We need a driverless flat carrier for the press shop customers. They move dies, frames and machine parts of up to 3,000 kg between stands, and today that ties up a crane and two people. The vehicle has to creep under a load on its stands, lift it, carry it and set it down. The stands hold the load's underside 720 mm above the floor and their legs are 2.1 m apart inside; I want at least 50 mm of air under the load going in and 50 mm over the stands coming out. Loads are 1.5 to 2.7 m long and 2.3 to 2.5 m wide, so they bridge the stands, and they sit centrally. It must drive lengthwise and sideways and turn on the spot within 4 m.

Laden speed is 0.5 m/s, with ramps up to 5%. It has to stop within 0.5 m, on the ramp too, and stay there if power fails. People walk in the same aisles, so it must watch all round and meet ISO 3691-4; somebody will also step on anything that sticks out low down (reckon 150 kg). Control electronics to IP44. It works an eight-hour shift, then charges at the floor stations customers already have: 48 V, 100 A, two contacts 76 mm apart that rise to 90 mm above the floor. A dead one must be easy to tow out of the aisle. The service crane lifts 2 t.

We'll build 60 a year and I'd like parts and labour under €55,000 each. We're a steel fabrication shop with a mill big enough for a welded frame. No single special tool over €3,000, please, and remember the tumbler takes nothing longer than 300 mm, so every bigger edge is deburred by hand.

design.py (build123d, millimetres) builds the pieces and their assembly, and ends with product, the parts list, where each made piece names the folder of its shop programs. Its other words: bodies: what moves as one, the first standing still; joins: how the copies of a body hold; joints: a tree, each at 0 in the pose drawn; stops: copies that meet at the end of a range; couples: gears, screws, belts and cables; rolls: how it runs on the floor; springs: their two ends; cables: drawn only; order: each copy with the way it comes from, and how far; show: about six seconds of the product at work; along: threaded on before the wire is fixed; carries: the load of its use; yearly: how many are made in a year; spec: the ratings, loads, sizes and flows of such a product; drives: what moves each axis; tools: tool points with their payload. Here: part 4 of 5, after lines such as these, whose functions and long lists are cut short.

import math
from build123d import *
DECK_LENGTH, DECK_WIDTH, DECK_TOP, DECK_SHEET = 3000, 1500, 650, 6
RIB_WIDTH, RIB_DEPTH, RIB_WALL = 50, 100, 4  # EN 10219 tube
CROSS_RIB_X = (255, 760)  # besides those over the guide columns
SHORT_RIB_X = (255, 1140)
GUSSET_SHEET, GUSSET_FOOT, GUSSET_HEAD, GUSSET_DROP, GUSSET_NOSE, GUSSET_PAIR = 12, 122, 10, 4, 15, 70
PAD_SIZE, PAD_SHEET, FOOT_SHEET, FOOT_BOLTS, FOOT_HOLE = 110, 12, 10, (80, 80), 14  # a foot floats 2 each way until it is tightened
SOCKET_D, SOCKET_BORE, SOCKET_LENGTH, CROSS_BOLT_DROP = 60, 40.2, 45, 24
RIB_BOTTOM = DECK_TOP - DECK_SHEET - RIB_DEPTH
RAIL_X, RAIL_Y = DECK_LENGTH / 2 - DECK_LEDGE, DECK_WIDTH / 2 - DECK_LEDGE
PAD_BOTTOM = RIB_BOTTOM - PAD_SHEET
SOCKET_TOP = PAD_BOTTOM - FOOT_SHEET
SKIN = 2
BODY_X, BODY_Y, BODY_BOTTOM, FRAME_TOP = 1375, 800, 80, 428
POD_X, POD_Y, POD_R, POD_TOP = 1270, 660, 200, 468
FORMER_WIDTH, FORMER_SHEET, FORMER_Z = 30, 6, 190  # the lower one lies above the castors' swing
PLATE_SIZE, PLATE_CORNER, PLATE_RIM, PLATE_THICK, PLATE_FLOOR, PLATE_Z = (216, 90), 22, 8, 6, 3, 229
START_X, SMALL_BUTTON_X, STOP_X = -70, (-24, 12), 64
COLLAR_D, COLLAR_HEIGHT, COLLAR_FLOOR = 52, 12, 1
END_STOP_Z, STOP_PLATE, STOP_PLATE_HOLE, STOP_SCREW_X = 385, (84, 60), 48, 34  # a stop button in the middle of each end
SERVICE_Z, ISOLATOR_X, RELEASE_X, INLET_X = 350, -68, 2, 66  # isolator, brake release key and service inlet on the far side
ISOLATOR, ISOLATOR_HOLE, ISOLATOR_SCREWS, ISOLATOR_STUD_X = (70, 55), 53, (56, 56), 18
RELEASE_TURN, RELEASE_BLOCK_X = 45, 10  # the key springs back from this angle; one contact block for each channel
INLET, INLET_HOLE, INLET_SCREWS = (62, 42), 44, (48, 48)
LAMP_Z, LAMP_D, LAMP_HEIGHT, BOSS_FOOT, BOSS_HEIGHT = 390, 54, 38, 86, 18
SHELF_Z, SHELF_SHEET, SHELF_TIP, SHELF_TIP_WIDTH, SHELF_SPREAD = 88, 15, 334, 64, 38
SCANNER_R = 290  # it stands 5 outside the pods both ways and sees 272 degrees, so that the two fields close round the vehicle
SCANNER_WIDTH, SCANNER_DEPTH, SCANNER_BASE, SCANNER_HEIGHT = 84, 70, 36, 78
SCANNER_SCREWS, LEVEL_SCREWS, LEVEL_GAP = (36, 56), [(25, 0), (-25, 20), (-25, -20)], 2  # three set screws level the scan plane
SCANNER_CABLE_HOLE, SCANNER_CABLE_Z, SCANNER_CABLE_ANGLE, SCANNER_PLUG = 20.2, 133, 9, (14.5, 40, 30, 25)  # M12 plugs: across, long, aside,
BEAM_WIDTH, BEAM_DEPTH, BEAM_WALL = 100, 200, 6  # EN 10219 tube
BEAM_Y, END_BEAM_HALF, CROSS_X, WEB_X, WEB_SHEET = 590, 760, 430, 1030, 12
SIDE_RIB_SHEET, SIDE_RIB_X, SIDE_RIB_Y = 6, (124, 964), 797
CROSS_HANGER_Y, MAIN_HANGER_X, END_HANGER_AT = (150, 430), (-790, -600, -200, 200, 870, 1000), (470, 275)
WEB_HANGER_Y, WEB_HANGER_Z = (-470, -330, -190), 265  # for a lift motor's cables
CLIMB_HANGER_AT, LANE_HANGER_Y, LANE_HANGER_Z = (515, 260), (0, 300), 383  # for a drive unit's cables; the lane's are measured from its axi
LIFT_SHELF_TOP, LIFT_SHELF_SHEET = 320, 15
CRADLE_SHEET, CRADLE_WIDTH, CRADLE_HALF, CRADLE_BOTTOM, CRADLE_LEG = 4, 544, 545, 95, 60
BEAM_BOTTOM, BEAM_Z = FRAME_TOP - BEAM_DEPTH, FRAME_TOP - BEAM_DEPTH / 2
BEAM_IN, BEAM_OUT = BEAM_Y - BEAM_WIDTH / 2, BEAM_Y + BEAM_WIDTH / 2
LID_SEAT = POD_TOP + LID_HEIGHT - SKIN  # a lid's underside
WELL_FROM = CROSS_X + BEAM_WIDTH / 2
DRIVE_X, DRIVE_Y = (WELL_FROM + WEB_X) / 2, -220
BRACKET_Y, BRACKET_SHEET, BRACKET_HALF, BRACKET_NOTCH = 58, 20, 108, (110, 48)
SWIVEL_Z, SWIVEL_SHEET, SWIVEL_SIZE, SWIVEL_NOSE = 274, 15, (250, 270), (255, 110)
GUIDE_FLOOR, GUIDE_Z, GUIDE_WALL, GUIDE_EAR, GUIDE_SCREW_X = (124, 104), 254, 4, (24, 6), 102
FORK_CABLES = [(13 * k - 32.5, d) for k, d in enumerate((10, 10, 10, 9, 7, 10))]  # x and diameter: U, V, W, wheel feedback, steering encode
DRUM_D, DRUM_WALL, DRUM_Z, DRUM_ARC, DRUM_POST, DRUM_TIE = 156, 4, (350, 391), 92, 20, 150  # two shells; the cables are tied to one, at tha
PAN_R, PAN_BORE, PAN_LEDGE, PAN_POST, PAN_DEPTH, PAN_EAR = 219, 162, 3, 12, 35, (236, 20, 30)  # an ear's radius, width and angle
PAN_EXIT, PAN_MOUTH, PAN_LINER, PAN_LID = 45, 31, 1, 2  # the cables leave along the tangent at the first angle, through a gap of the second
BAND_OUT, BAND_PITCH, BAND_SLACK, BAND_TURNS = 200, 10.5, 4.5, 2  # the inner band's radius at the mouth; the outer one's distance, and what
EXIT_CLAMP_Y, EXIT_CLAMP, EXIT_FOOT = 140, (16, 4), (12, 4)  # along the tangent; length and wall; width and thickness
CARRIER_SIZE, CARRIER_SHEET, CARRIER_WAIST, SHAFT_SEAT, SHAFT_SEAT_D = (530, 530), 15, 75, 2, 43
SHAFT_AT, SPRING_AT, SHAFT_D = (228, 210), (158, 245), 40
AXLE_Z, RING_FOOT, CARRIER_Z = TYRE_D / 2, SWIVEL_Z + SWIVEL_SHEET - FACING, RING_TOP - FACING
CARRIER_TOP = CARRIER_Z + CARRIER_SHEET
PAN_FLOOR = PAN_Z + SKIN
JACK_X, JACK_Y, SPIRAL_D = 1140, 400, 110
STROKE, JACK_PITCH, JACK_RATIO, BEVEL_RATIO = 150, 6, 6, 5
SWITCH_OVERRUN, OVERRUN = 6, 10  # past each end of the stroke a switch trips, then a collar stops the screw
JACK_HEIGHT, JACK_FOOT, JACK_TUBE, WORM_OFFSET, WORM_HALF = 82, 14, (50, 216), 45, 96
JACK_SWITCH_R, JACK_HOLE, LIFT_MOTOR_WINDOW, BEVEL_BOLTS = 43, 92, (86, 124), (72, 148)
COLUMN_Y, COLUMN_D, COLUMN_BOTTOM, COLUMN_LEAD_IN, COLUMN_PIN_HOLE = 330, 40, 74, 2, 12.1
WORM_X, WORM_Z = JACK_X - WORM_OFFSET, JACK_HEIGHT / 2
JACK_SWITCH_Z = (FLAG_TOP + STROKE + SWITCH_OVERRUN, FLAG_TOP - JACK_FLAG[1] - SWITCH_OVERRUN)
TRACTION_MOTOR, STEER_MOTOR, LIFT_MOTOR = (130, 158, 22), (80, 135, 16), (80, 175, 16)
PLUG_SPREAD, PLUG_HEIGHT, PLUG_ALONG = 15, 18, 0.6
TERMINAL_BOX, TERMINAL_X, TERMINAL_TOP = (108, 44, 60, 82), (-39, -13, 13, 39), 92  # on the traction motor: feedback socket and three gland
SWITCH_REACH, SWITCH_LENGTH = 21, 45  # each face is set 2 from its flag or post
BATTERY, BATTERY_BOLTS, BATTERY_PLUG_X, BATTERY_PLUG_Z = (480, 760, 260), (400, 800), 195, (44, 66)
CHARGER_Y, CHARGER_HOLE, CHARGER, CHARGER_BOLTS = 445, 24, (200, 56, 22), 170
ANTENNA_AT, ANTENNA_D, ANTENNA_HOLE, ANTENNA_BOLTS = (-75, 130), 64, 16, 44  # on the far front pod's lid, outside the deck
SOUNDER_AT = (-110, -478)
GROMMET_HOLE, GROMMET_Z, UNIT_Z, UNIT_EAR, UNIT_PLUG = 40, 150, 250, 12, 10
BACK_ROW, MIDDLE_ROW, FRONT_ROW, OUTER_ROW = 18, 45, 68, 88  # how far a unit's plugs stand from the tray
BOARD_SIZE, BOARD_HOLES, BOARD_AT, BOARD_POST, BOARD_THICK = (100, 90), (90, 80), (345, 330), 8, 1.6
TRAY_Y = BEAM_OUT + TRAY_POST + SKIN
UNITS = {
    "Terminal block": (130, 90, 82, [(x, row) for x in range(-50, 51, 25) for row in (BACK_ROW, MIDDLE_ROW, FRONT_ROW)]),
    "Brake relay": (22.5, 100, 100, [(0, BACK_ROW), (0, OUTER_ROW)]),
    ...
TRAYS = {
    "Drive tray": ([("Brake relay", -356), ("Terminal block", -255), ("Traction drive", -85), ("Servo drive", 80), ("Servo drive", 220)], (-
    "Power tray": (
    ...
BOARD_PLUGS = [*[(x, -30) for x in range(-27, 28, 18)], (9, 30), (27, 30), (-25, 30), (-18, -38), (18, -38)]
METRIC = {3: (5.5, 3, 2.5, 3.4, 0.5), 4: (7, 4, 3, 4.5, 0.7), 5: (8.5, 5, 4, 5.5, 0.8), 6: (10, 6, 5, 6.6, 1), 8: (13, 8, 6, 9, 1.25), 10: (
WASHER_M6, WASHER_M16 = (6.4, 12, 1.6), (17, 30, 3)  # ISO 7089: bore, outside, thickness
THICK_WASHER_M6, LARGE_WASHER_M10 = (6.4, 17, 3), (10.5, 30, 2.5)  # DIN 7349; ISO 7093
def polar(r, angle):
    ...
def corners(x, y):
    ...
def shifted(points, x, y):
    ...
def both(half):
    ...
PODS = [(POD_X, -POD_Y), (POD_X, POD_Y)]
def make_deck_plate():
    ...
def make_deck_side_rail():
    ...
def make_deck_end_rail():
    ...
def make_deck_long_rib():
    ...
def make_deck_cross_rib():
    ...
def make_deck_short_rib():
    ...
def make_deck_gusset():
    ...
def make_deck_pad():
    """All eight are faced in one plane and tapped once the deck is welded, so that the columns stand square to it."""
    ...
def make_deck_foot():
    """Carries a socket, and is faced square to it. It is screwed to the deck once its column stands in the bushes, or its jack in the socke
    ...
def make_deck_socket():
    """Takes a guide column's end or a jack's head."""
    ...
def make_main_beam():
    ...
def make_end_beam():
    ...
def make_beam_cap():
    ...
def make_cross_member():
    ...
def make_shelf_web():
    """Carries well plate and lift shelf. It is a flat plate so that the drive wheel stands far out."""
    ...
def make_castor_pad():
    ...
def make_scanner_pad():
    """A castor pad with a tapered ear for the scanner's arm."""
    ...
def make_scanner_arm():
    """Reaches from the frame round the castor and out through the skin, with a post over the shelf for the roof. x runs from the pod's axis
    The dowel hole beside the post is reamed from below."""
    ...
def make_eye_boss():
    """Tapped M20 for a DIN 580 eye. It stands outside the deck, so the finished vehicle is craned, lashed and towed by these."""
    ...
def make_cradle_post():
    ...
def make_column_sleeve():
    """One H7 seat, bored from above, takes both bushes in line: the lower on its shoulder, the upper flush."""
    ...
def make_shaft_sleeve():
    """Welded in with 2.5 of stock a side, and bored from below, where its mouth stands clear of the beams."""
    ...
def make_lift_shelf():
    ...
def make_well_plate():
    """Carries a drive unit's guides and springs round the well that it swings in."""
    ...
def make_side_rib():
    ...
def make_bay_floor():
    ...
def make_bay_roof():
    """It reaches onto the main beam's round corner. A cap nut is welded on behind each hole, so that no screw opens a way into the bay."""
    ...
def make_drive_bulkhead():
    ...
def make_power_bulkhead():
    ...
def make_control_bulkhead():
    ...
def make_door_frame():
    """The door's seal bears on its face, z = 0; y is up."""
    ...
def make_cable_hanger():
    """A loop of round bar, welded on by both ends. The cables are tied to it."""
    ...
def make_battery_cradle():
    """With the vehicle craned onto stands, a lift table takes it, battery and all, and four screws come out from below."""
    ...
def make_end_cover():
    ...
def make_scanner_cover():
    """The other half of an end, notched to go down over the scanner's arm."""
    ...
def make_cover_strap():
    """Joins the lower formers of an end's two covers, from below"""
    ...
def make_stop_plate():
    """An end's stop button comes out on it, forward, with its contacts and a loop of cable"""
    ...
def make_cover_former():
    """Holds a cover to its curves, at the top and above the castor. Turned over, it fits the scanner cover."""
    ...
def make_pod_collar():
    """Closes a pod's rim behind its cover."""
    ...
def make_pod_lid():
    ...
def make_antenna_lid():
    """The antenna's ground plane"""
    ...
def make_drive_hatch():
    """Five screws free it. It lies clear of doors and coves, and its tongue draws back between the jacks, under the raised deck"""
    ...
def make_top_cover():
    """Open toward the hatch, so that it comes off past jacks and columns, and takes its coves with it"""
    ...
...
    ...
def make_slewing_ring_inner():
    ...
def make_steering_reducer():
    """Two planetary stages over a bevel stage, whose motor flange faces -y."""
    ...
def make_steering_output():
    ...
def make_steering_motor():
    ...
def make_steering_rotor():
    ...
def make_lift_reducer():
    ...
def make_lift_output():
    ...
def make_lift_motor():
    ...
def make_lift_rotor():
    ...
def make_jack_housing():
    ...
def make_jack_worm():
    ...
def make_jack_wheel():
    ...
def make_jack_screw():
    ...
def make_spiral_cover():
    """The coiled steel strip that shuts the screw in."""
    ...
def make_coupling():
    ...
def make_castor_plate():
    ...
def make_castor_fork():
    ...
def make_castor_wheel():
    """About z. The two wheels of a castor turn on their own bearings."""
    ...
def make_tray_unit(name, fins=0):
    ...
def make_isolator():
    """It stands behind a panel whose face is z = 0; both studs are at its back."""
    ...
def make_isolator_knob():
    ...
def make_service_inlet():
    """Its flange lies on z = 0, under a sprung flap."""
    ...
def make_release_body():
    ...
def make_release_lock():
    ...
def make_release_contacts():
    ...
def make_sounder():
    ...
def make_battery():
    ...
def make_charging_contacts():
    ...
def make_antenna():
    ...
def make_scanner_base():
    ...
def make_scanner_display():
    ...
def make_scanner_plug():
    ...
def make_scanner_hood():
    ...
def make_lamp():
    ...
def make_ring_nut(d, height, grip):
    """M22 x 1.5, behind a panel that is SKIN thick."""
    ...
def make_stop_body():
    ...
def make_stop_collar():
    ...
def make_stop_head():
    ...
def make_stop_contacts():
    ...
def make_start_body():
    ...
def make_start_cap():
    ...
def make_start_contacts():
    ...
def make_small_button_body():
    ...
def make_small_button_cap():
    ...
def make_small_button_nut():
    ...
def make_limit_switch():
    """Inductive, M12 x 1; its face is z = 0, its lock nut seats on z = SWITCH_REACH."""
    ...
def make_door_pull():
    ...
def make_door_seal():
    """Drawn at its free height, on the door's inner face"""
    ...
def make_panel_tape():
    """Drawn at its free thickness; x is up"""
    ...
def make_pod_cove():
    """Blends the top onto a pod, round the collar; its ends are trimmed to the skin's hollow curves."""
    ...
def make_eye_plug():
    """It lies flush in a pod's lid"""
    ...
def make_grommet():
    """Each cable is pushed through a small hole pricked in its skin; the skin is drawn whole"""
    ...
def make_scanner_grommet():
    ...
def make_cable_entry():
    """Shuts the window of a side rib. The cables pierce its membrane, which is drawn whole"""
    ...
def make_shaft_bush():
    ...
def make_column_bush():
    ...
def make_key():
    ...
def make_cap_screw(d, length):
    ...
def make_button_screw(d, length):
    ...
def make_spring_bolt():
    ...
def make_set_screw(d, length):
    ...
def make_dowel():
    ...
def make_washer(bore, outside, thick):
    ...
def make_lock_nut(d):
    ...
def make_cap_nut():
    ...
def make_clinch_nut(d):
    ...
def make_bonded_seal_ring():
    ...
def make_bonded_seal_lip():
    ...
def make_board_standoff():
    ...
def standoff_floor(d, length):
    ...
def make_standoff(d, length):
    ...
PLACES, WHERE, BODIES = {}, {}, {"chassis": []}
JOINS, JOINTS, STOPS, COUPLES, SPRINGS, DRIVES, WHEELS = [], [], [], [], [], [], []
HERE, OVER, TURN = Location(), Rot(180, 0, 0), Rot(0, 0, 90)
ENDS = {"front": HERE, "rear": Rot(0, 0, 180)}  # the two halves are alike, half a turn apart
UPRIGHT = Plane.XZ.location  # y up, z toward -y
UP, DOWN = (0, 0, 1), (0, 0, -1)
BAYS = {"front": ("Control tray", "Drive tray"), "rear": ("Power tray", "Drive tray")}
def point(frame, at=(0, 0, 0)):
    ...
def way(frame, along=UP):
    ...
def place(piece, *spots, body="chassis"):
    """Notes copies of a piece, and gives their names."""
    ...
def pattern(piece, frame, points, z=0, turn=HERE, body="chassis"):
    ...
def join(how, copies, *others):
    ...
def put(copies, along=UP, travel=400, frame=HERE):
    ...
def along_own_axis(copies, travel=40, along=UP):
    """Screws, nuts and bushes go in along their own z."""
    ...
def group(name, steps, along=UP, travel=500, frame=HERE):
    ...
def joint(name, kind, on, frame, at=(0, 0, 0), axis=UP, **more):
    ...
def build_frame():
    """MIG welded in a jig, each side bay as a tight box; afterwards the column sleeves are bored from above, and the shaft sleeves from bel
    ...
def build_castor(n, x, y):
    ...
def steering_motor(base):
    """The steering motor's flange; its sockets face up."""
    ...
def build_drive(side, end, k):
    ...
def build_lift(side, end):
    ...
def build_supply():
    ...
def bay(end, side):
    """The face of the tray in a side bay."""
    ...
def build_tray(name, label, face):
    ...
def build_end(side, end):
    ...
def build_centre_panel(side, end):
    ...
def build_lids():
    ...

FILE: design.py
def build_deck():
    """Welded face down on a flat bed; the plate is stitch welded. It is craned in two slings under its rails."""
    z, jacks, columns = RIB_BOTTOM + RIB_DEPTH / 2, corners(JACK_X, JACK_Y), corners(POD_X, COLUMN_Y)
    plate = place("Deck plate", Pos(0, 0, DECK_TOP - DECK_SHEET), body="lift")
    sides = place("Deck side rail", *[end * Pos(0, RIB_WIDTH / 2 - RAIL_Y, z) for end in ENDS.values()], body="lift")
    ends = place("Deck end rail", *[end * Pos(RAIL_X - RIB_WIDTH / 2, 0, z) * TURN for end in ENDS.values()], body="lift")
    longs = pattern("Deck long rib", HERE, [(0, y) for y in both(JACK_Y)], z, body="lift")
    crosses = pattern("Deck cross rib", HERE, [(x, 0) for far in (POD_X, *CROSS_RIB_X) for x in both(far)], z, TURN, "lift")
    join("weld", sides + ends + longs + crosses, *plate)
    join("weld", ends, *sides, *longs)  # the mitres are welded all round, and dressed smooth before painting
    join("weld", crosses, *longs)
    steps = [{"put": plate}, put(longs, DOWN), put(crosses, DOWN), put(ends, DOWN), put(sides, DOWN)]
    for rail, rib, sign in zip(sides, longs, both(1)):
        shorts = pattern("Deck short rib", HERE, [(x, sign * (JACK_Y + RAIL_Y - RIB_WIDTH / 2) / 2) for far in SHORT_RIB_X for x in both(far)], z, TURN, "lift")
        join("weld", shorts, rail, rib)
        steps.append(put(shorts, DOWN))
    for rail, end in zip(ends, ENDS.values()):
        gussets = place("Deck gusset", *[end * Pos(RAIL_X, y + dy + GUSSET_SHEET / 2, RIB_BOTTOM) * UPRIGHT for y in both(COLUMN_Y) for dy in both(GUSSET_PAIR / 2)], body="lift")
        join("weld", gussets, rail)
        steps.append(put(gussets, (1, 0, 0), frame=end))
    pads, feet, sockets = [pattern(piece, HERE, jacks + columns, z, body="lift") for piece, z in (("Deck pad", PAD_BOTTOM), ("Deck foot", SOCKET_TOP), ("Deck socket", SOCKET_TOP))]
    steps.append(put(pads, DOWN))

    def cross_bolt(x, y):
        across = Pos(x, y, SOCKET_TOP - CROSS_BOLT_DROP) * Rot(0, 0, 180 * (x < 0)) * Plane.YZ.location
        return [along_own_axis(pattern("Screw M12x80", across, [(0, 0)], SOCKET_D / 2, body="lift"), 90), along_own_axis(pattern("Lock nut M12", across, [(0, 0)], -SOCKET_D / 2, OVER, "lift"))]

    # The feet go onto the jacks, and with their columns into the bushes, before the deck is lowered onto them and screwed on
    legs = []
    for pad, foot, socket, (x, y) in zip(pads, feet, sockets, jacks + columns):
        join("weld", [pad], longs[y > 0] if (x, y) in jacks else crosses[x > 0])
        join("weld", [foot], socket)
        leg = [{"put": [foot]}, put([socket], DOWN)]
        if (x, y) in jacks:
            legs += [*group(foot.lower(), leg), *cross_bolt(x, y)]
        else:
            legs += group(foot.lower(), [*leg, put(pattern("Guide column", HERE, [(x, y)], SOCKET_TOP, body="lift"), DOWN), *cross_bolt(x, y)])
    screws = []
    for along, across in corners(1, 1):
        for row, aside in zip(both(FOOT_BOLTS[1] / 2), (-100, 8)):  # in from the vehicle's end, past the sockets
            spots = [(along * (x + dx), across * (y + row)) for x, y in (jacks[0], columns[0]) for dx in both(FOOT_BOLTS[0] / 2)]
            path = [[0, 0, -28], [0, across * aside, 0], [along * 600, 0, 0]]
            screws += [{"put": pattern(piece, HERE, spots, SOCKET_TOP - under, OVER, "lift"), "path": path} for piece, under in (("Washer M10", 0), ("Screw M10x25", LARGE_WASHER_M10[2]))]
    joint("lift", "slide", "chassis", HERE, (0, 0, DECK_TOP), range=[-OVERRUN, STROKE + OVERRUN])
    STOPS.extend({"joint": "lift", "at": at, "between": ["Jack screw-1", "Jack housing-1"]} for at in (-OVERRUN, STROKE + OVERRUN))
    # Two motors, 2 x 3.18 N m x 5 x 0.95, into jacks that are 30% efficient and rise 1 mm a turn.
    # The gap under the deck is open, so they run only while both scanners' fields are clear.
    # Their encoders keep them in step; the rating is that of both, and only the front one is named
    DRIVES.append({"joint": "lift", "by": ["Lift motor-1", "Lift rotor-1"], "rated": 56000, "peak": 100000, "speed": 10, "brake": True})
    return [*legs, *group("deck", steps), *screws]


# Screws from M5 up are of class 10.9. They and the standoffs go in with threadlocker, a weak one at doors, hatches and lids.
ORDER = build_frame()
for n, (x, y) in enumerate(corners(POD_X, POD_Y), 1):
    ORDER += build_castor(n, x, y)
for k, (side, end) in enumerate(ENDS.items()):
    ORDER += build_drive(side, end, k) + build_lift(side, end)
ORDER += build_supply()
for side, end in ENDS.items():
    ORDER += build_end(side, end) + build_centre_panel(side, end)
for side, end in ENDS.items():
    for sign, name in zip(both(1), BAYS[side]):
        ORDER += build_tray(name, f"{side} {name.lower()}", bay(end, sign))
ORDER += build_lids() + build_deck()


# Cables

CABLES = []
POWER, FEEDBACK, SIGNAL, PLUS, MINUS = "orange rubber", "green rubber", "grey rubber", "red rubber", "black rubber"
CABLE_BEND = 3.6  # radius, in diameters
OUTER_LANE, POD_LANE, END_LANE = 92, (1130, 778), 1340  # before the trays' plugs, beside a castor, outside an end beam
SLOT_Y, LANE_X, LANE_Z = BEAM_IN - 18, WELL_FROM + 22.5, LANE_HANGER_Z + 7  # between well plate and main beam; along the cross member
HANGING_Y, HANGING_Z = CROSS_HANGER_Y[-1] + 20, BEAM_BOTTOM - 26  # a run through the hangers under a beam
WEB_LANE, LOOP_R = WEB_X + WEB_SHEET + 20, 100  # through the shelf web's hangers; the free loop to a carrier
CONTROL_BAY, POWER_BAY = bay(ENDS["front"], -1), bay(ENDS["rear"], -1)


def stretch(d, points, body="chassis"):
    """Straights from point to point, with a bend at each corner."""
    spots = [Vector(*p) for p in points]
    ways = [(q - p).normalized() for p, q in zip(spots, spots[1:])]
    setbacks = [0, *[CABLE_BEND * d * math.tan(math.radians(a.get_angle(b)) / 2) for a, b in zip(ways, ways[1:])], 0]
    marks = []
    for p, q, along, first, last in zip(spots, spots[1:], ways, setbacks, setbacks[1:]):
        length = (q - p).length
        for far in (first, length - last) if first + last < length - 2 else (length * first / (first + last),):
            marks.append([body, [round(v, 2) for v in p + along * far], [round(v, 4) for v in along]])
    return [marks[0], *[mark for before, mark in zip(marks, marks[1:]) if math.dist(before[1], mark[1]) > 1.5]]


def cable(d, finish, points, *moving, bow=()):
    """What lies on the chassis; after a free loop, or a bow of marks, it may go on along a body that moves."""
    CABLES.append({"d": d, "finish": finish, "through": [*stretch(d, points), *bow, *(stretch(d, *moving) if moving else [])]})


def points(frame, *spots):
    return [point(frame, spot) for spot in spots]


def plugs(tray_name):
    return [[(x + dx, row) for dx, row in UNITS[unit][3]] for unit, x in TRAYS[tray_name][0]]


def drop(face, plug, level):
    """From a plug down to a level."""
    return points(face, (plug[0], UNIT_Z - UNIT_PLUG, plug[1]), (plug[0], level, plug[1]))


def inward(face, plug, level=GROMMET_Z, to=BEAM_Y):
    """From a plug through the grommet below it and under the main beam."""
    return [*drop(face, plug, level), point(face, (plug[0], level, to - TRAY_Y))]


def jumper(d, finish, face, one, other, level):
    cable(d, finish, drop(face, one, level) + drop(face, other, level)[::-1])


def board_plug(face, k, depth):
    x, y = shifted(BOARD_PLUGS, *BOARD_AT)[k]
    return points(face, (x, y, BOARD_POST + BOARD_THICK), (x, y, depth))


def round_pod(end, side, level, depth, z):
    """Out of a side bay's far window, and up beside the castor."""
    y = side * (TRAY_Y + depth)
    return points(end, (SIDE_RIB_X[1] + 50, y, level), (POD_LANE[0], side * POD_LANE[1], z))


def across_end(end, side, z, to):
    return points(end, (END_LANE, side * POD_LANE[1], z), (END_LANE, to, z))


def to_crown(end, side, z, turn_r, end_r, height, aside=0):
    """Up or down inside a pod's crown, then outward."""
    return points(end * Pos(POD_X, side * POD_Y) * Rot(0, 0, side * 45), (turn_r, aside, z), (turn_r, aside, height), (end_r, aside, height))


def terminal(x, row):
    return dict(TRAYS["Drive tray"][0])["Terminal block"] + x, row


FEEDERS, CONTROL, ENCODERS, LOW_VOLTAGE = (terminal(-50, MIDDLE_ROW), terminal(-50, FRONT_ROW)), terminal(0, MIDDLE_ROW), terminal(0, FRONT_ROW), terminal(-25, FRONT_ROW)


def clock_spring(side, base, x, z, outer):
    """One cable's marks from the fork's clamp onto the drum, round the pan, through the exit clamp and in a level loop to the cross member.
    The turns in the pan lie loose; half of their marks are given to the fork and half to the carrier"""
    fork, carrier, end = f"{side} steering", f"{side} suspension", 360 * BAND_TURNS + PAN_EXIT
    bend, drum = CABLE_BEND * max(d for _, d in FORK_CABLES), DRUM_D / 2 + 5
    mark = lambda body, frame, at, heading: [body, point(base * frame, at), way(base * frame, (*polar(-1, heading), 0))]

    def on_spiral(angle):
        share = min(max((angle - DRUM_TIE) / (end - DRUM_TIE), 0), 1)
        belly = BAND_PITCH * min(max(angle / 90 + 0.5, 0), 1) + BAND_SLACK * math.sin(math.pi * share)
        return Vector(*polar(drum + (BAND_OUT - drum) * share ** 1.4 + outer * belly, angle), z)

    half, y = Rot(0, 0, 180 * outer), math.sqrt((drum - bend) ** 2 - (abs(x) - bend) ** 2)
    landing = math.degrees(math.atan2(y, abs(x) - bend))
    marks = [mark(fork, half, (abs(x), bend, z), 90)]
    marks += [mark(fork, half * Pos(abs(x) - bend, y), (*polar(bend, turn), z), turn + 90) for turn in (landing / 2, landing)]
    loose = [DRUM_TIE + (end - DRUM_TIE) * k / 15 for k in range(15) if k != 7]
    for angle in [*(range(-30, DRUM_TIE, 45) if outer else ()), *loose]:
        ahead = on_spiral(angle + 1) - on_spiral(angle - 1)
        marks.append(mark(fork if angle < (DRUM_TIE + end) / 2 else carrier, HERE, on_spiral(angle), math.degrees(math.atan2(ahead.Y, ahead.X))))
    r = BAND_OUT + outer * BAND_PITCH
    marks += [mark(carrier, EXIT, (r, along, z), 90) for along in (0, EXIT_CLAMP_Y + EXIT_CLAMP[0])]
    centre = Vector(LANE_X - DRIVE_X + LOOP_R, LANE_HANGER_Y[1])
    marks += [mark("chassis", Pos(centre), (*polar(LOOP_R + (outer - 0.5) * BAND_PITCH, turn), z + up), turn + 90) for turn, up in ((90, 9), (135, 13))]
    return marks[::-1], bend


def wire_fork(side, end):
    """Six cables run along the cross member, loop to the carrier, which takes the wheel's spring travel, and wind through its pan to the fork's clamp."""
    face, base, (_, _, traction, steering, _) = bay(end, 1), end * Pos(DRIVE_X, DRIVE_Y), plugs("Drive tray")
    on_guard, under_screws = GUIDE_Z + GUIDE_WALL + 8, SWIVEL_Z - 20
    box_y, edge = BRACKET_Y + BRACKET_SHEET + PLUG_ALONG * TRACTION_MOTOR[1], GUIDE_FLOOR[1] / 2
    sockets = points(steering_motor(HERE), *[(x, -STEER_MOTOR[0] / 2 - PLUG_HEIGHT, -PLUG_ALONG * STEER_MOTOR[1]) for x in both(PLUG_SPREAD)])
    tails = [[(x, edge, on_guard), (to, box_y - 85, under_screws), (to, box_y, under_screws), (to, box_y, AXLE_Z + TERMINAL_TOP)] for (x, _), to in zip(FORK_CABLES, TERMINAL_X)]
    for (x, _), (to, y, z), lane in zip(FORK_CABLES[4:], sockets[::-1], (edge, edge - 10)):  # round the bracket's edge
        tails.append([(x + 33, lane, on_guard), (x + 75, lane, z + 44), (to + 3, lane, z + 44), (to, y, z + 44), (to, y, z)])
    starts = [traction[k] for k in (1, 0, 2, 3)] + steering[:2]
    for k, ((x, d), tail, start, level) in enumerate(zip(FORK_CABLES, tails, starts, (143, 156, 156, 143, 156, 143))):
        (column, row), outer = divmod(k, 3), k < 3
        lane_x, slot_y, lane_z = LANE_X + (column - 0.5) * BAND_PITCH, SLOT_Y + 11 * (row - 1), LANE_Z + 11 * (row - 1)
        lead = inward(face, start, level, BEAM_Y + 20 * (row < 2)) + points(end, (lane_x, -slot_y, level), (lane_x, -slot_y, lane_z), (lane_x, DRIVE_Y + LANE_HANGER_Y[1], lane_z))
        z = PAN_FLOOR + PAN_LINER + sum(BANDS[column][1][:row]) + d / 2
        turns, bend = clock_spring(side, base, x, z, outer)
        cable(d, FEEDBACK if d < 10 else POWER, lead, points(base, (x, 0, z - bend), (x, 0, on_guard), *tail), f"{side} steering", bow=turns)


def wire_drive_bay(side, end):
    face, base, (relay, _, traction, steering, lifting) = bay(end, 1), end * Pos(DRIVE_X, DRIVE_Y), plugs("Drive tray")

    # The brake relay's supply, coils and feedback; its contacts to the brake's cores, which leave the wheel's feedback cable at the drive
    jumper(7, SIGNAL, face, terminal(-50, BACK_ROW), relay[0], 205)
    jumper(5, SIGNAL, face, relay[1], traction[9], 200)

    # A fused supply to each drive; the signal chain; the safety encoders' signals; the I/O board's supply, and the limit switches' contacts
    for d, finish, one, other, level in (
        (10, PLUS, terminal(50, BACK_ROW), traction[6], 202), (10, MINUS, terminal(25, BACK_ROW), traction[7], 189),
        (12, MINUS, terminal(0, BACK_ROW), steering[3], 176), (12, MINUS, terminal(-25, BACK_ROW), lifting[3], 118),
        (7, SIGNAL, terminal(50, MIDDLE_ROW), traction[4], 208), (7, SIGNAL, traction[8], steering[2], 208), (7, SIGNAL, steering[4], lifting[2], 208),
        (5, FEEDBACK, terminal(50, FRONT_ROW), traction[5], 212), (5, FEEDBACK, terminal(25, FRONT_ROW), steering[5], 126),
    ):
        jumper(d, finish, face, one, other, level)
    cable(6, SIGNAL, drop(face, terminal(25, MIDDLE_ROW), 104) + points(face, (BOARD_AT[0] - 60, 104, MIDDLE_ROW), (BOARD_AT[0] - 60, 260, 50)) + board_plug(face, 6, 50)[::-1])
    for k, drive, level in ((7, steering, 126), (8, lifting, 116)):
        lead = board_plug(face, k, FRONT_ROW)
        cable(4, SIGNAL, [*lead, [*lead[-1][:2], level], *drop(face, drive[6], level)[::-1]])

    # Encoder and power cable of the lift motor, through the hangers under the main beam and on the shelf web
    for k, (sign, finish, level) in enumerate(((1, FEEDBACK, 158), (-1, POWER, 144))):
        x, y, z, lane = WORM_X + sign * PLUG_SPREAD, BEAM_Y + 6 * sign, LIFT_SHELF_TOP - PLUG_ALONG * LIFT_MOTOR[1], WEB_LANE + 6 * sign
        under = [(along, -y, HANGING_Z) for along in (MAIN_HANGER_X[-2] - 22 + 6 * sign, lane)] + [(lane, 10 - BEAM_IN, HANGING_Z)]
        beside = [(lane, along, WEB_HANGER_Z - 15) for along in (WEB_HANGER_Y[0] - 15, WEB_HANGER_Y[-1] + 15)]
        plug = [(x, -LIFT_MOTOR[0] / 2 - PLUG_HEIGHT - out, z) for out in (30, 0)]
        cable((7, 11)[k], finish, inward(face, lifting[k], level, y + 10) + points(end, *under, *beside, *plug))

    def limit_lead(k, y):
        x = TRAYS["Drive tray"][1][-1] + 6 * k - 9
        return board_plug(face, k, 30) + points(face, (x, GROMMET_Z, 30), (x, GROMMET_Z, y - TRAY_Y))

    # Limit switches of steering and lift; the far steering switch's lead passes under the cable pan
    for k, (x, y) in enumerate(STEER_SWITCHES):
        lead, top, over = limit_lead(k, SLOT_Y), CARRIER_TOP - SWITCH_REACH + SWITCH_LENGTH, CARRIER_TOP + 41 + 5 * k
        lane, beside, under = -CARRIER_SIZE[1] / 2 + 10 - 6 * k, -PAN_R + 40, CARRIER_TOP + 3
        lead += [[*lead[-1][:2], over], point(base, (SPRING_AT[0] - 25, lane, over)), point(base, (SPRING_AT[0] - 60, lane, over))]
        detour = [(beside, lane, over), (beside, 25 - y, over), (beside, 25 - y, under), (beside, y - 35, under), (beside, y - 35, over)] if k else [(x, lane, over)]
        cable(4, SIGNAL, lead, points(base, (x + 40, lane, over), *detour, (x, y, over), (x, y, top)), f"{side} suspension")
    for k, z in enumerate(JACK_SWITCH_Z, 2):
        y, tail = BEAM_Y - 32 + 5 * k, JACK_Y + JACK_SWITCH_R - SWITCH_REACH + SWITCH_LENGTH
        hung = [(along, -y, HANGING_Z + 13) for along in (MAIN_HANGER_X[-1] - 50, MAIN_HANGER_X[-1] + 20)]
        cable(4, SIGNAL, limit_lead(k, y) + points(end, *hung, (JACK_X - 35, 25 - BEAM_IN, HANGING_Z + 30 - 10 * k), (JACK_X, -tail - 25, LIFT_SHELF_TOP + z), (JACK_X, -tail, LIFT_SHELF_TOP + z)))

    # Lamps
    stem = POD_R - 18
    for k, sign, level, z in ((5, -1, 205, 300), (4, 1, 195, 280)):
        lead = board_plug(face, k, 50)
        lead += [[*lead[-1][:2], level], *round_pod(end, -1, level, 50, z), *(across_end(end, -1, z, POD_Y) if sign > 0 else [])]
        cable(4, SIGNAL, lead + to_crown(end, sign, z, stem - 25, stem, LAMP_Z))


def under_beams(lead, tail, aside, z, x=CROSS_X):
    """From a grommet of the power bay along the main beam and under a cross member, through their hangers."""
    start, y = lead[-1][0], BEAM_Y - aside
    return [*lead, (start - 60, y, z), (x + aside, y, z), (x + aside, -HANGING_Y, z), *tail]


def wire_supply():
    fuse, inlet_fuse, busbar, converter_fuse, first, second, block_plugs, converter = plugs("Power tray")
    distributor, (front, rear) = plugs("Control tray")[2], [bay(end, 1) for end in ENDS.values()]
    floor, case = CRADLE_BOTTOM + CRADLE_SHEET, BATTERY[1] / 2 + UNIT_PLUG
    low, high = [floor + z for z in BATTERY_PLUG_Z]

    # Battery and charging contacts
    cable(14, PLUS, inward(POWER_BAY, fuse[0], GROMMET_Z + 8) + [(BATTERY_PLUG_X, CHARGER_Y, high), (BATTERY_PLUG_X, case, high)])
    cable(14, MINUS, drop(POWER_BAY, block_plugs[3], low) + [(BATTERY_PLUG_X, TRAY_Y + FRONT_ROW, low), (BATTERY_PLUG_X, case, low)])
    for finish, x, z in ((MINUS, -5.5, low), (PLUS, 5.5, high)):
        cable(11, finish, [(x, CHARGER_Y, CRADLE_BOTTOM + 12), (x, CHARGER_Y, z), (-BATTERY_PLUG_X, CHARGER_Y, z), (-BATTERY_PLUG_X, case, z)])

    # From the fuse to the isolator in the service panel, and back to the busbar
    studs = BODY_Y - SKIN - ISOLATOR[1] - UNIT_PLUG
    for plug, level, x, y in ((fuse[1], 188, ISOLATOR_STUD_X, 688), (busbar[0], 116, -ISOLATOR_STUD_X, 702)):
        x -= ISOLATOR_X
        cable(14, PLUS, drop(POWER_BAY, plug, level) + [(x, y, level), (x, studs - 52, SERVICE_Z), (x, studs, SERVICE_Z)])

    # The contactors in series, and the second coil; the converter's feed through its own fuse, and its return
    for one, other, level in ((busbar[1], first[0], 180), (first[1], second[0], 200), (second[1], block_plugs[0], 200)):
        jumper(8, PLUS, POWER_BAY, one, other, level)
    jumper(5, SIGNAL, POWER_BAY, first[3], second[2], 210)
    for finish, one, other, level in ((PLUS, busbar[2], converter_fuse[0], 210), (PLUS, converter_fuse[1], converter[0], 110), (MINUS, block_plugs[6], converter[2], 210)):
        jumper(5, finish, POWER_BAY, one, other, level)

    # Feeders of both drive trays, and 24 V to the distributor on the control tray
    for k, (finish, level, aside) in enumerate(((PLUS, 157, -6), (MINUS, 143, 6))):
        tail = [(CROSS_X + aside, 25 - BEAM_Y - aside, HANGING_Z), *inward(front, FEEDERS[k], level, BEAM_Y - 25 + aside)[::-1]]
        cable(11, finish, under_beams(inward(POWER_BAY, block_plugs[4 + k], level, BEAM_Y - aside), tail, aside, HANGING_Z))
        cable(11, finish, drop(POWER_BAY, block_plugs[1 + k], level + 17) + [(0, TRAY_Y + FRONT_ROW, level + 17)] + drop(rear, FEEDERS[k], level + 17)[::-1])
    z, lead = BEAM_BOTTOM - 10, inward(CONTROL_BAY, distributor[3], 158, BEAM_Y - 10)
    tail = [(-CROSS_X - 18, 10 - BEAM_Y, z), (lead[-1][0] + 40, 10 - BEAM_Y, z), *lead[::-1]]
    cable(8, PLUS, under_beams(inward(POWER_BAY, converter[1], to=BEAM_Y + 18), tail, -18, z, -CROSS_X))

    # The service inlet's plus, through its own fuse to the battery's side of the isolator, and its minus
    back = BODY_Y - INLET[1] - UNIT_PLUG
    for finish, plug, x, level in ((PLUS, inlet_fuse[0], 4, 205), (MINUS, block_plugs[7], -4, 190)):
        lane = [(x - INLET_X, y, z) for y, z in ((back, SERVICE_Z - 3), (back - 52, SERVICE_Z - 3), (back - 52, level))] + [(SIDE_RIB_X[0] - 60, TRAY_Y + OUTER_ROW, level)]
        cable(7, finish, lane + drop(POWER_BAY, plug, level)[::-1])
    jumper(7, PLUS, POWER_BAY, inlet_fuse[1], fuse[2], 208)

def wire_controls():
    computer, safety, fused, switch, (inertial,) = plugs("Control tray")
    (front, rear), face = ENDS.values(), CONTROL_BAY

    # Within the control tray: fused supplies of safety controller, computer and switch; the scanners' OSSD pairs; data. Battery management; sounder
    for d, finish, one, other, level in (
        (5, PLUS, fused[6], safety[0], 210), (5, PLUS, fused[1], computer[5], 126), (5, PLUS, fused[0], switch[4], 210), (6, SIGNAL, fused[7], safety[1], 210),
        (7, SIGNAL, computer[0], safety[9], 205), (6, SIGNAL, computer[1], switch[3], 120), (5, SIGNAL, computer[2], inertial, 110),
    ):
        jumper(d, finish, face, one, other, level)
    z = CRADLE_BOTTOM + CRADLE_SHEET + BATTERY_PLUG_Z[1]
    cable(6, SIGNAL, inward(face, computer[4]) + [(-BATTERY_PLUG_X, -BEAM_IN, z), (-BATTERY_PLUG_X, -BATTERY[1] / 2 - UNIT_PLUG, z)])
    (x, y), z, through = SOUNDER_AT, CRADLE_BOTTOM + CRADLE_SHEET + BACK_ROW, TRAYS["Control tray"][1][0] - 8
    lead = drop(face, computer[3], 180) + points(face, (through, GROMMET_Z - 8, BACK_ROW), (through, GROMMET_Z - 8, BEAM_Y - TRAY_Y))
    cable(5, SIGNAL, lead + [(x, y - 70, z), (x, y - UNIT_PLUG, z)])

    def across(lead, aside, z):
        """Through the hangers under the cross member, between the battery and the rear drive unit."""
        return lead + [(aside - CROSS_X, y, z) for y in both(HANGING_Y)]

    # Contactor coils, and the control and encoder cables of both drive trays
    coils = inward(POWER_BAY, plugs("Power tray")[4][2], to=BEAM_Y - 2)
    cable(6, SIGNAL, across(inward(face, safety[3], 161, 560), 2, HANGING_Z + 12) + [(x, BEAM_Y - 2, HANGING_Z + 12) for x in (2 - CROSS_X, MAIN_HANGER_X[3] + 30)] + coils[::-1])
    cable(10, SIGNAL, across(inward(face, safety[5], 141, 540), -10, HANGING_Z - 1) + [(-10 - CROSS_X, BEAM_IN + 20, 157)] + inward(bay(rear, 1), CONTROL, 157, BEAM_IN + 30)[::-1])
    cable(10, SIGNAL, drop(face, safety[10], 122) + drop(bay(front, 1), CONTROL, 122)[::-1])
    through = TRAYS["Control tray"][1][3]
    lead = drop(face, safety[13], 140) + points(face, (through, 140, 0), (through, 140, 580 - TRAY_Y))
    cable(8, FEEDBACK, across(lead, 2, HANGING_Z - 2) + [(2 - CROSS_X, BEAM_IN + 20, 141)] + inward(bay(rear, 1), ENCODERS, 141, BEAM_IN + 30)[::-1])
    cable(8, FEEDBACK, drop(face, safety[12], 138) + [(x, -TRAY_Y - OUTER_LANE + 10, 138) for x in both(BEAM_WIDTH * 2)] + drop(bay(front, 1), ENCODERS, 138)[::-1])

    # Fused 24 V to the rear drive tray
    lead = inward(face, fused[4], 142, BEAM_Y)
    lane = [(x, -BEAM_Y, HANGING_Z + 14) for x in (lead[-1][0] + 45, -8 - CROSS_X)]
    tail = points(bay(rear, 1), *[(FEEDERS[0][0], GROMMET_Z, z) for z in (BEAM_Y + 8 - TRAY_Y, 10)]) + drop(bay(rear, 1), LOW_VOLTAGE, GROMMET_Z)[::-1]
    cable(7, PLUS, across(lead + lane, -8, HANGING_Z + 14) + [(x, BEAM_Y + 8, HANGING_Z + 14) for x in (-8 - CROSS_X, tail[0][0] - 50)] + tail)

    # Both channels of the release key, and the inlet's pilot contacts
    for d, plug, level, aside, (x, y, z) in (
        (5, safety[6], 157, 10, (-RELEASE_X - RELEASE_BLOCK_X, BODY_Y - 45, SERVICE_Z - 15)), (4, safety[7], 143, 17, (-INLET_X, BODY_Y - INLET[1] - UNIT_PLUG, SERVICE_Z + 6)),
    ):
        height, low = HANGING_Z + 13, HANGING_Z - aside
        lane = [(along, BEAM_Y - aside, height) for along in (aside - CROSS_X, x - 50)] + [(x, BEAM_Y - aside, low), (x, BEAM_OUT + 25, low), (x, BEAM_OUT + 25, z), (x, y, z)]
        cable(d, SIGNAL, across(inward(face, plug, level, 570), aside, height) + lane)

    # Side panels: one cable to the stop button, whose other cores go on to pause, reset and start
    contacts_y, contacts_z = 39 - BODY_Y - PLATE_FLOOR - COLLAR_FLOOR, both(19)
    leads = (drop(face, safety[11], 180), across(inward(face, safety[4], 151, 550), 15, HANGING_Z) + [(x, BEAM_Y - 15, HANGING_Z) for x in (15 - CROSS_X, 20 - MAIN_HANGER_X[3])] + [(-STOP_X, BEAM_OUT + 20, 150)])
    for end, lead in zip((front, rear), leads):
        cable(8, SIGNAL, lead + points(end, (STOP_X, contacts_y, lead[-1][2]), (STOP_X, contacts_y, PLATE_Z + contacts_z[0])))
        for k, (x, z, deep) in enumerate(((SMALL_BUTTON_X[1], PLATE_Z, 33), (SMALL_BUTTON_X[0], PLATE_Z, 33), (START_X, PLATE_Z + 14, 50.2))):
            start, over, back = STOP_X + 5 * k - 6, PLATE_Z + 40 + 6 * k, contacts_y + 30
            cable(3, SIGNAL, points(end, (start, contacts_y, PLATE_Z + contacts_z[1]), (start, contacts_y, over), (x, back, over), (x, back, z), (x, deep - BODY_Y - PLATE_FLOOR, z)))

    def outer_lane(plug, level):
        """Before the other plugs, and through the centre bay."""
        return drop(face, plug, level) + points(face, (plug[0] + 45, level, OUTER_LANE))

    def forward(plug, level, z):
        """On past the front drive tray."""
        return outer_lane(plug, level) + round_pod(front, -1, level, OUTER_LANE, z)

    def backward(plug, level, z):
        return drop(face, plug, level) + points(face, (plug[0] - 45, level, OUTER_LANE)) + round_pod(rear, 1, level, OUTER_LANE, z)

    # Fused 24 V to the front drive tray
    cable(7, PLUS, outer_lane(fused[5], 195) + points(bay(front, 1), (LOW_VOLTAGE[0] - 40, 195, OUTER_LANE)) + drop(bay(front, 1), LOW_VOLTAGE, 195)[::-1])

    # The antenna
    x, y = shifted([ANTENNA_AT], *PODS[1])[0]
    cable(6, MINUS, forward(switch[2], 137, 274) + across_end(front, -1, 274, y) + [(x, y, 274), (x, y, LID_SEAT + SKIN - 12)])

    # End stop buttons, each with slack to come out by, and the scanners' safety and Ethernet cables
    stops = forward(safety[8], 165, 290), backward(safety[2], 190, 290)
    guards = forward(fused[8], 150, 266) + across_end(front, -1, 266, POD_Y), backward(fused[2], 175, 266) + points(rear, (END_LANE, POD_LANE[1], 266))
    data = forward(switch[1], 125, 258) + across_end(front, -1, 258, POD_Y), drop(face, switch[0], 160) + round_pod(rear, 1, 160, MIDDLE_ROW, 258)
    stop_x, tail = BODY_X + SKIN - 39, SCANNER_R - SCANNER_DEPTH / 2 - SCANNER_PLUG[1]
    for end, side, stop, *scanner in zip((front, rear), both(1), stops, guards, data):
        slack = [(END_LANE + 10, side * 200, 290), (END_LANE + 10, side * 120, 200), (END_LANE + 10, 0, 200), (END_LANE + 10, 0, 305), (stop_x, 0, 340)]
        cable(6, SIGNAL, stop + points(end, (END_LANE, side * POD_LANE[1], 290), *slack, (stop_x, 0, END_STOP_Z + contacts_z[0])))
        for lead, finish, z, aside in zip(scanner, (SIGNAL, FEEDBACK), (266, 258), both(SCANNER_PLUG[2])):
            height = SHELF_Z + SHELF_SHEET + LEVEL_GAP + SCANNER_PLUG[3]
            inside = [(152, aside, z), (152, aside, FORMER_Z - 10), (180, aside, height), (tail, aside, height)]
            cable(6, finish, lead + points(end * Pos(*PODS[1]) * Rot(0, 0, 45), *inside))


for side, end in ENDS.items():
    wire_fork(side, end)
    wire_drive_bay(side, end)
wire_supply()
wire_controls()


def copies(piece, shape):
    return [spot * shape for spot in PLACES[piece]]


if __name__ == "__main__":
    assembly = Compound(children=[
        *copies("Main beam", make_main_beam()),  # Main beam
        *copies("Cross member", make_cross_member()),  # Cross member
        *copies("Shelf web", make_shelf_web()),  # Shelf web
        *copies("Cradle post", make_cradle_post()),  # Cradle post
        *copies("End beam", make_end_beam()),  # End beam
        *copies("Lift shelf", make_lift_shelf()),  # Lift shelf
        *copies("Well plate", make_well_plate()),  # Well plate
        *copies("Shaft sleeve", make_shaft_sleeve()),  # Shaft sleeve
        *copies("Column sleeve", make_column_sleeve()),  # Column sleeve
        *copies("Castor pad", make_castor_pad()),  # Castor pad
        *copies("Scanner pad", make_scanner_pad()),  # Scanner pad
        *copies("Scanner arm", make_scanner_arm()),  # Scanner arm
        *copies("Eye boss", make_eye_boss()),  # Eye boss
        *copies("Beam cap", make_beam_cap()),  # Beam cap
        *copies("Side rib", make_side_rib()),  # Side rib
        *copies("Bay floor", make_bay_floor()),  # Bay floor
        *copies("Bay roof", make_bay_roof()),  # Bay roof
        *copies("Control bulkhead", make_control_bulkhead()),  # Control bulkhead
        *copies("Door frame", make_door_frame()),  # Door frame
        *copies("Cap nut", make_cap_nut()),  # Cap nut
        *copies("Cable entry", make_cable_entry()),  # Cable entry
        *copies("Grommet", make_grommet()),  # Grommet
        *copies("Drive bulkhead", make_drive_bulkhead()),  # Drive bulkhead
        *copies("Cable hanger", make_cable_hanger()),  # Cable hanger
        *copies("Shaft bush", make_shaft_bush()),  # Shaft bush
        *copies("Column bush", make_column_bush()),  # Column bush
        *copies("Power bulkhead", make_power_bulkhead()),  # Power bulkhead
        *copies("Castor plate", make_castor_plate()),  # Castor plate
        *copies("Castor fork", make_castor_fork()),  # Castor fork
        *copies("Castor wheel", make_castor_wheel()),  # Castor wheel
        *copies("Swivel plate", make_swivel_plate()),  # Swivel plate
        *copies("Wheel bracket", make_wheel_bracket()),  # Wheel bracket
        *copies("Fork gusset", make_fork_gusset()),  # Fork gusset
        *copies("Stop post", make_stop_post()),  # Stop post
        *copies("Steering reducer", make_steering_reducer()),  # Steering reducer
        *copies("Steering motor", make_steering_motor()),  # Steering motor
        *copies("Steering rotor", make_steering_rotor()),  # Steering rotor
        *copies("Steering output", make_steering_output()),  # Steering output
        *copies("Slewing ring outer", make_slewing_ring_outer()),  # Slewing ring outer
        *copies("Slewing ring inner", make_slewing_ring_inner()),  # Slewing ring inner
        *copies("Pinion", make_pinion()),  # Pinion
        *copies("Pinion washer", make_pinion_washer()),  # Pinion washer
        *copies("Reducer spindle", make_reducer_spindle()),  # Reducer spindle
        *copies("Reducer hub", make_reducer_hub()),  # Reducer hub
        *copies("Reducer input", make_reducer_input()),  # Reducer input
        *copies("Wheel rim", make_wheel_rim()),  # Wheel rim
        *copies("Tyre", make_tyre()),  # Tyre
        *copies("Traction motor", make_traction_motor()),  # Traction motor
        *copies("Traction rotor", make_traction_rotor()),  # Traction rotor
        *copies("Carrier", make_carrier()),  # Carrier
        *copies("Suspension shaft", make_suspension_shaft()),  # Suspension shaft
        *copies("Stop washer", make_stop_washer()),  # Stop washer
        *copies("Spring seat", make_spring_seat()),  # Spring seat
        *copies("Suspension spring", make_suspension_spring()),  # Suspension spring
        *copies("Pinion hood", make_pinion_hood()),  # Pinion hood
        *copies("Cable guide", make_cable_guide()),  # Cable guide
        *copies("Cable clamp", make_cable_clamp()),  # Cable clamp
        *copies("Pan floor", make_pan_floor()),  # Pan floor
        *copies("Pan wall", make_pan_wall()),  # Pan wall
        *copies("Pan liner", make_pan_liner()),  # Pan liner
        *copies("Pan lid", make_pan_lid()),  # Pan lid
        *copies("Exit clamp", make_exit_clamp()),  # Exit clamp
        *copies("Limit switch", make_limit_switch()),  # Limit switch
        *copies("Spring bolt", make_spring_bolt()),  # Spring bolt
        *copies("Lift reducer", make_lift_reducer()),  # Lift reducer
        *copies("Lift motor", make_lift_motor()),  # Lift motor
        *copies("Lift rotor", make_lift_rotor()),  # Lift rotor
        *copies("Lift output", make_lift_output()),  # Lift output
        *copies("Cross shaft", make_cross_shaft()),  # Cross shaft
        *copies("Key", make_key()),  # Key
        *copies("Coupling", make_coupling()),  # Coupling
        *copies("Jack housing", make_jack_housing()),  # Jack housing
        *copies("Jack worm", make_jack_worm()),  # Jack worm
        *copies("Jack wheel", make_jack_wheel()),  # Jack wheel
        *copies("Jack screw", make_jack_screw()),  # Jack screw
        *copies("Spiral cover", make_spiral_cover()),  # Spiral cover
        *copies("Battery cradle", make_battery_cradle()),  # Battery cradle
        *copies("Charging contacts", make_charging_contacts()),  # Charging contacts
        *copies("Antenna", make_antenna()),  # Antenna
        *copies("Sounder", make_sounder()),  # Sounder
        *copies("Battery", make_battery()),  # Battery
        *copies("End cover", make_end_cover()),  # End cover
        *copies("Scanner cover", make_scanner_cover()),  # Scanner cover
        *copies("Cover strap", make_cover_strap()),  # Cover strap
        *copies("Cover former", make_cover_former()),  # Cover former
        *copies("Pod collar", make_pod_collar()),  # Pod collar
        *copies("Side strip", make_side_strip()),  # Side strip
        *copies("End strip", make_end_strip()),  # End strip
        *copies("Corner guard", make_corner_guard()),  # Corner guard
        *copies("Scanner guard", make_scanner_guard()),  # Scanner guard
        *copies("Lamp boss", make_lamp_boss()),  # Lamp boss
        *copies("Lamp", make_lamp()),  # Lamp
        *copies("Lamp saddle", make_lamp_saddle()),  # Lamp saddle
        *copies("Lamp nut", make_ring_nut(29, 6, 2.9)),  # Lamp nut
        *copies("Stop body", make_stop_body()),  # Stop body
        *copies("Stop head", make_stop_head()),  # Stop head
        *copies("Stop nut", make_ring_nut(29, 6, 2.9)),  # Stop nut
        *copies("Stop contacts", make_stop_contacts()),  # Stop contacts
        *copies("Stop plate", make_stop_plate()),  # Stop plate
        *copies("Stop collar", make_stop_collar()),  # Stop collar
        *copies("Scanner grommet", make_scanner_grommet()),  # Scanner grommet
        *copies("Scanner shelf", make_scanner_shelf()),  # Scanner shelf
        *copies("Scanner roof", make_scanner_roof()),  # Scanner roof
        *copies("Scanner base", make_scanner_base()),  # Scanner base
        *copies("Scanner hood", make_scanner_hood()),  # Scanner hood
        *copies("Scanner display", make_scanner_display()),  # Scanner display
        *copies("Scanner plug", make_scanner_plug()),  # Scanner plug
        *copies("Bonded seal ring", make_bonded_seal_ring()),  # Bonded seal ring
        *copies("Bonded seal lip", make_bonded_seal_lip()),  # Bonded seal lip
        *copies("Centre panel", make_centre_panel()),  # Centre panel
        *copies("Service panel", make_service_panel()),  # Service panel
        *copies("Panel tape", make_panel_tape()),  # Panel tape
        *copies("Centre strip", make_centre_strip()),  # Centre strip
        *copies("Button plate", make_button_plate()),  # Button plate
        *copies("Start body", make_start_body()),  # Start body
        *copies("Start cap", make_start_cap()),  # Start cap
        *copies("Start nut", make_ring_nut(28, 5, 2)),  # Start nut
        *copies("Start contacts", make_start_contacts()),  # Start contacts
        *copies("Small button body", make_small_button_body()),  # Small button body
        *copies("Small button cap", make_small_button_cap()),  # Small button cap
        *copies("Small button nut", make_small_button_nut()),  # Small button nut
        *copies("Control tray", make_control_tray()),  # Control tray
        *copies("Board standoff", make_board_standoff()),  # Board standoff
        *copies("Navigation computer", make_tray_unit("Navigation computer", fins=11)),  # Navigation computer
        *copies("Safety controller", make_tray_unit("Safety controller")),  # Safety controller
        *copies("Fused distributor", make_tray_unit("Fused distributor")),  # Fused distributor
        *copies("Ethernet switch", make_tray_unit("Ethernet switch")),  # Ethernet switch
        *copies("Inertial sensor", make_tray_unit("Inertial sensor")),  # Inertial sensor
        *copies("Drive tray", make_drive_tray()),  # Drive tray
        *copies("Terminal block", make_tray_unit("Terminal block")),  # Terminal block
        *copies("Brake relay", make_tray_unit("Brake relay")),  # Brake relay
        *copies("Traction drive", make_tray_unit("Traction drive", fins=9)),  # Traction drive
        *copies("Servo drive", make_tray_unit("Servo drive", fins=6)),  # Servo drive
        *copies("IO board", make_io_board()),  # IO board
        *copies("Power tray", make_power_tray()),  # Power tray
        *copies("Main fuse", make_tray_unit("Main fuse")),  # Main fuse
        *copies("Inlet fuse", make_tray_unit("Inlet fuse")),  # Inlet fuse
        *copies("Converter fuse", make_tray_unit("Converter fuse")),  # Converter fuse
        *copies("Isolator", make_isolator()),  # Isolator
        *copies("Isolator knob", make_isolator_knob()),  # Isolator knob
        *copies("Service inlet", make_service_inlet()),  # Service inlet
        *copies("Release body", make_release_body()),  # Release body
        *copies("Release lock", make_release_lock()),  # Release lock
        *copies("Release nut", make_ring_nut(28.6, 5, 1.8)),  # Release nut
        *copies("Release contacts", make_release_contacts()),  # Release contacts
        *copies("Busbar", make_tray_unit("Busbar")),  # Busbar
        *copies("Contactor", make_tray_unit("Contactor")),  # Contactor
        *copies("Distribution block", make_tray_unit("Distribution block")),  # Distribution block
        *copies("Converter", make_tray_unit("Converter", fins=6)),  # Converter
        *copies("Battery hatch", make_battery_hatch()),  # Battery hatch
        *copies("Top cover", make_top_cover()),  # Top cover
        *copies("Drive hatch", make_drive_hatch()),  # Drive hatch
        *copies("Side cover", make_side_cover()),  # Side cover
        *copies("Pod lid", make_pod_lid()),  # Pod lid
        *copies("Antenna lid", make_antenna_lid()),  # Antenna lid
        *copies("Pod cove", make_pod_cove()),  # Pod cove
        *copies("Eye plug", make_eye_plug()),  # Eye plug
        *copies("Door", make_door()),  # Door
        *copies("Door strip", make_door_strip()),  # Door strip
        *copies("Door pull", make_door_pull()),  # Door pull
        *copies("Door seal", make_door_seal()),  # Door seal
        *copies("Deck plate", make_deck_plate()),  # Deck plate
        *copies("Deck side rail", make_deck_side_rail()),  # Deck side rail
        *copies("Deck end rail", make_deck_end_rail()),  # Deck end rail
        *copies("Deck long rib", make_deck_long_rib()),  # Deck long rib
        *copies("Deck cross rib", make_deck_cross_rib()),  # Deck cross rib
        *copies("Deck short rib", make_deck_short_rib()),  # Deck short rib
        *copies("Deck gusset", make_deck_gusset()),  # Deck gusset
        *copies("Deck pad", make_deck_pad()),  # Deck pad
        *copies("Deck foot", make_deck_foot()),  # Deck foot
        *copies("Deck socket", make_deck_socket()),  # Deck socket
        *copies("Guide column", make_guide_column()),  # Guide column
        *copies("Screw M12x30", make_cap_screw(12, 30)),  # Screw M12x30
        *copies("Screw M6x25", make_cap_screw(6, 25)),  # Screw M6x25
        *copies("Screw M10x30", make_cap_screw(10, 30)),  # Screw M10x30
        *copies("Button screw M6x12", make_button_screw(6, 12)),  # Button screw M6x12
        *copies("Screw M4x10", make_cap_screw(4, 10)),  # Screw M4x10
        *copies("Screw M10x35", make_cap_screw(10, 35)),  # Screw M10x35
        *copies("Screw M8x80", make_cap_screw(8, 80)),  # Screw M8x80
        *copies("Screw M8x25", make_cap_screw(8, 25)),  # Screw M8x25
        *copies("Screw M12x25", make_cap_screw(12, 25)),  # Screw M12x25
        *copies("Lock nut M12", make_lock_nut(12)),  # Lock nut M12
        *copies("Clinch nut M6", make_clinch_nut(6)),  # Clinch nut M6
        *copies("Button screw M6x20", make_button_screw(6, 20)),  # Button screw M6x20
        *copies("Screw M4x8", make_cap_screw(4, 8)),  # Screw M4x8
        *copies("Screw M8x20", make_cap_screw(8, 20)),  # Screw M8x20
        *copies("Lock nut M8", make_lock_nut(8)),  # Lock nut M8
        *copies("Button screw M6x16", make_button_screw(6, 16)),  # Button screw M6x16
        *copies("Screw M5x25", make_cap_screw(5, 25)),  # Screw M5x25
        *copies("Clinch nut M4", make_clinch_nut(4)),  # Clinch nut M4
        *copies("Button screw M4x8", make_button_screw(4, 8)),  # Button screw M4x8
        *copies("Standoff M6x15", make_standoff(6, 15)),  # Standoff M6x15
        *copies("Screw M3x6", make_cap_screw(3, 6)),  # Screw M3x6
        *copies("Button screw M6x14", make_button_screw(6, 14)),  # Button screw M6x14
        *copies("Button screw M6x10", make_button_screw(6, 10)),  # Button screw M6x10
        *copies("Standoff M6x12", make_standoff(6, 12)),  # Standoff M6x12
        *copies("Standoff M6x35", make_standoff(6, 35)),  # Standoff M6x35
        *copies("Standoff M6x55", make_standoff(6, 55)),  # Standoff M6x55
        *copies("Screw M12x80", make_cap_screw(12, 80)),  # Screw M12x80
        *copies("Screw M4x30", make_cap_screw(4, 30)),  # Screw M4x30
        *copies("Screw M5x16", make_cap_screw(5, 16)),  # Screw M5x16
        *copies("Screw M6x14", make_cap_screw(6, 14)),  # Screw M6x14
        *copies("Screw M10x25", make_cap_screw(10, 25)),  # Screw M10x25
        *copies("Screw M16x40", make_cap_screw(16, 40)),  # Screw M16x40
        *copies("Button screw M4x10", make_button_screw(4, 10)),  # Button screw M4x10
        *copies("Screw M4x14", make_cap_screw(4, 14)),  # Screw M4x14
        *copies("Dowel", make_dowel()),  # Dowel
        *copies("Set screw M5x16", make_set_screw(5, 16)),  # Set screw M5x16
        *copies("Lock nut M4", make_lock_nut(4)),  # Lock nut M4
        *copies("Washer M6", make_washer(*WASHER_M6)),  # Washer M6
        *copies("Thick washer M6", make_washer(*THICK_WASHER_M6)),  # Thick washer M6
        *copies("Washer M10", make_washer(*LARGE_WASHER_M10)),  # Washer M10
        *copies("Washer M16", make_washer(*WASHER_M16)),  # Washer M16
    ])

S355, S235, DC01, C45, STAINLESS, GALVANISED, ALUMINIUM = "structural steel S355", "mild steel S235", "steel DC01", "steel C45", "stainless steel 304", "galvanised steel DX51D", "aluminium 6061-T6"
WHITE, DECK_BLUE, DARK, FRAME_GREY, BLACK = "#e6e6e3 paint", "#7c8da8 paint", "#505456 paint", "#3c4043 paint", "black paint"


def made(material, finish, *names):
    return {name: {"folder": name.lower().replace(" ", "_"), "material": material, "finish": finish} for name in names}


def bought(unit, material, finish, grams, *threads, **more):
    return {"bought": unit, "material": material, "finish": finish, "grams": grams, **({"threads": [t for some in threads for t in some]} if threads else {}), **more}


def thread(d, points, start, end, male=False, pitch=None):
    return [{"male": male, "d": d, "pitch": pitch or METRIC[d][4], "from": [x, y, start], "to": [x, y, end]} for x, y in points]


def standoff(d, length, grams):
    name = f"male-female hexagon standoff M{d} x {length} + 10, 10 across flats, brass"
    return bought(name, "brass", "brass", grams, thread(d, AXIS, 0, -10, True), thread(d, AXIS, length, standoff_floor(d, length)))


AXIS = [(0, 0)]
CASTOR = "twin-wheel swivel castor, two wheels 160 x 50 of Vulkollan on cast iron, trail 90, ball races, tapped top plate, 1800 kg"
TRACTION = "servo motor 48 V 2.5 kW, 3000 rpm, 7.96 N m, 61 A, with SIL 2 sin/cos encoder and 24 V spring-applied brake of 6 N m"
WHEEL_REDUCER = "planetary wheel reducer 50:1, 400 N m, 800 N m in an emergency stop, with taper roller bearings and lip seal"
STEERING = "servo motor 48 V 750 W, 2.39 N m, 19.9 A, with SIL 2 absolute encoder and 70:1 right-angle planetary reducer"
SLEWING = "sealed ball slewing ring, 3000 kg, external gear module 2, 155 teeth"
LIFT = "servo motor 48 V 1 kW, 3.18 N m, 26 A, with brake, absolute encoder and 5:1 twin-output bevel gearbox"
JACK = "screw jack 25 kN: 6:1 worm gearbox, lead screw Tr30 x 6, travel 170, stop collars, two switch ports, spiral spring cover"
SCANNER = "safety laser scanner 275 degrees, 24 V 4 W, Ethernet and two OSSD outputs, two M12 plugs"
LAMP = "LED marker lamp 54 mm, amber, 24 V 3 W, M22 stem with ring nut and M12 plug"
STOP = "emergency stop button 22 mm, 40 mm head, twist release, 2 NC"
START = "industrial push button 22 mm, momentary, flush, 1 NO, lit 24 V"
SMALL_BUTTON = "panel push button 16 mm, momentary, flush, 3 A"
DISCONNECT = "battery isolator switch 48 V 250 A, panel mounted, IP67, padlockable"
RELEASE_KEY = "panel key switch 22 mm, 2 positions, spring return, 2 NO"
SCREW_SEAL = "bonded seal M6, 6.7 x 11 x 1, nitrile, 400 bar"
BARREL, RING_NUT = thread(22, AXIS, -1.6, -13, True, 1.5), thread(22, AXIS, -SKIN, -SKIN - 5, False, 1.5)
SWITCH_PORTS = [{"male": False, "d": 12, "pitch": 1, "from": [0, -JACK_SWITCH_R, z], "to": [0, 3 - JACK_TUBE[0] / 2, z]} for z in JACK_SWITCH_Z]

product = {
    "name": "Flatbed AGV",
    "yearly": 60,
    "pieces": {
        **made(S355, "#8d97a8 paint", "Deck plate"),
        **made(S355, DECK_BLUE, "Deck side rail", "Deck end rail", "Deck long rib", "Deck cross rib", "Deck short rib", "Deck gusset", "Deck pad", "Deck foot", "Deck socket"),
        **made(S355, FRAME_GREY, "Main beam", "End beam", "Cross member", "Shelf web", "Castor pad", "Scanner pad", "Scanner arm", "Eye boss", "Cradle post", "Column sleeve", "Shaft sleeve", "Lift shelf", "Well plate"),
        **made(S235, FRAME_GREY, "Beam cap", "Side rib", "Bay floor", "Bay roof", "Door frame", "Cable hanger", "Battery cradle"),
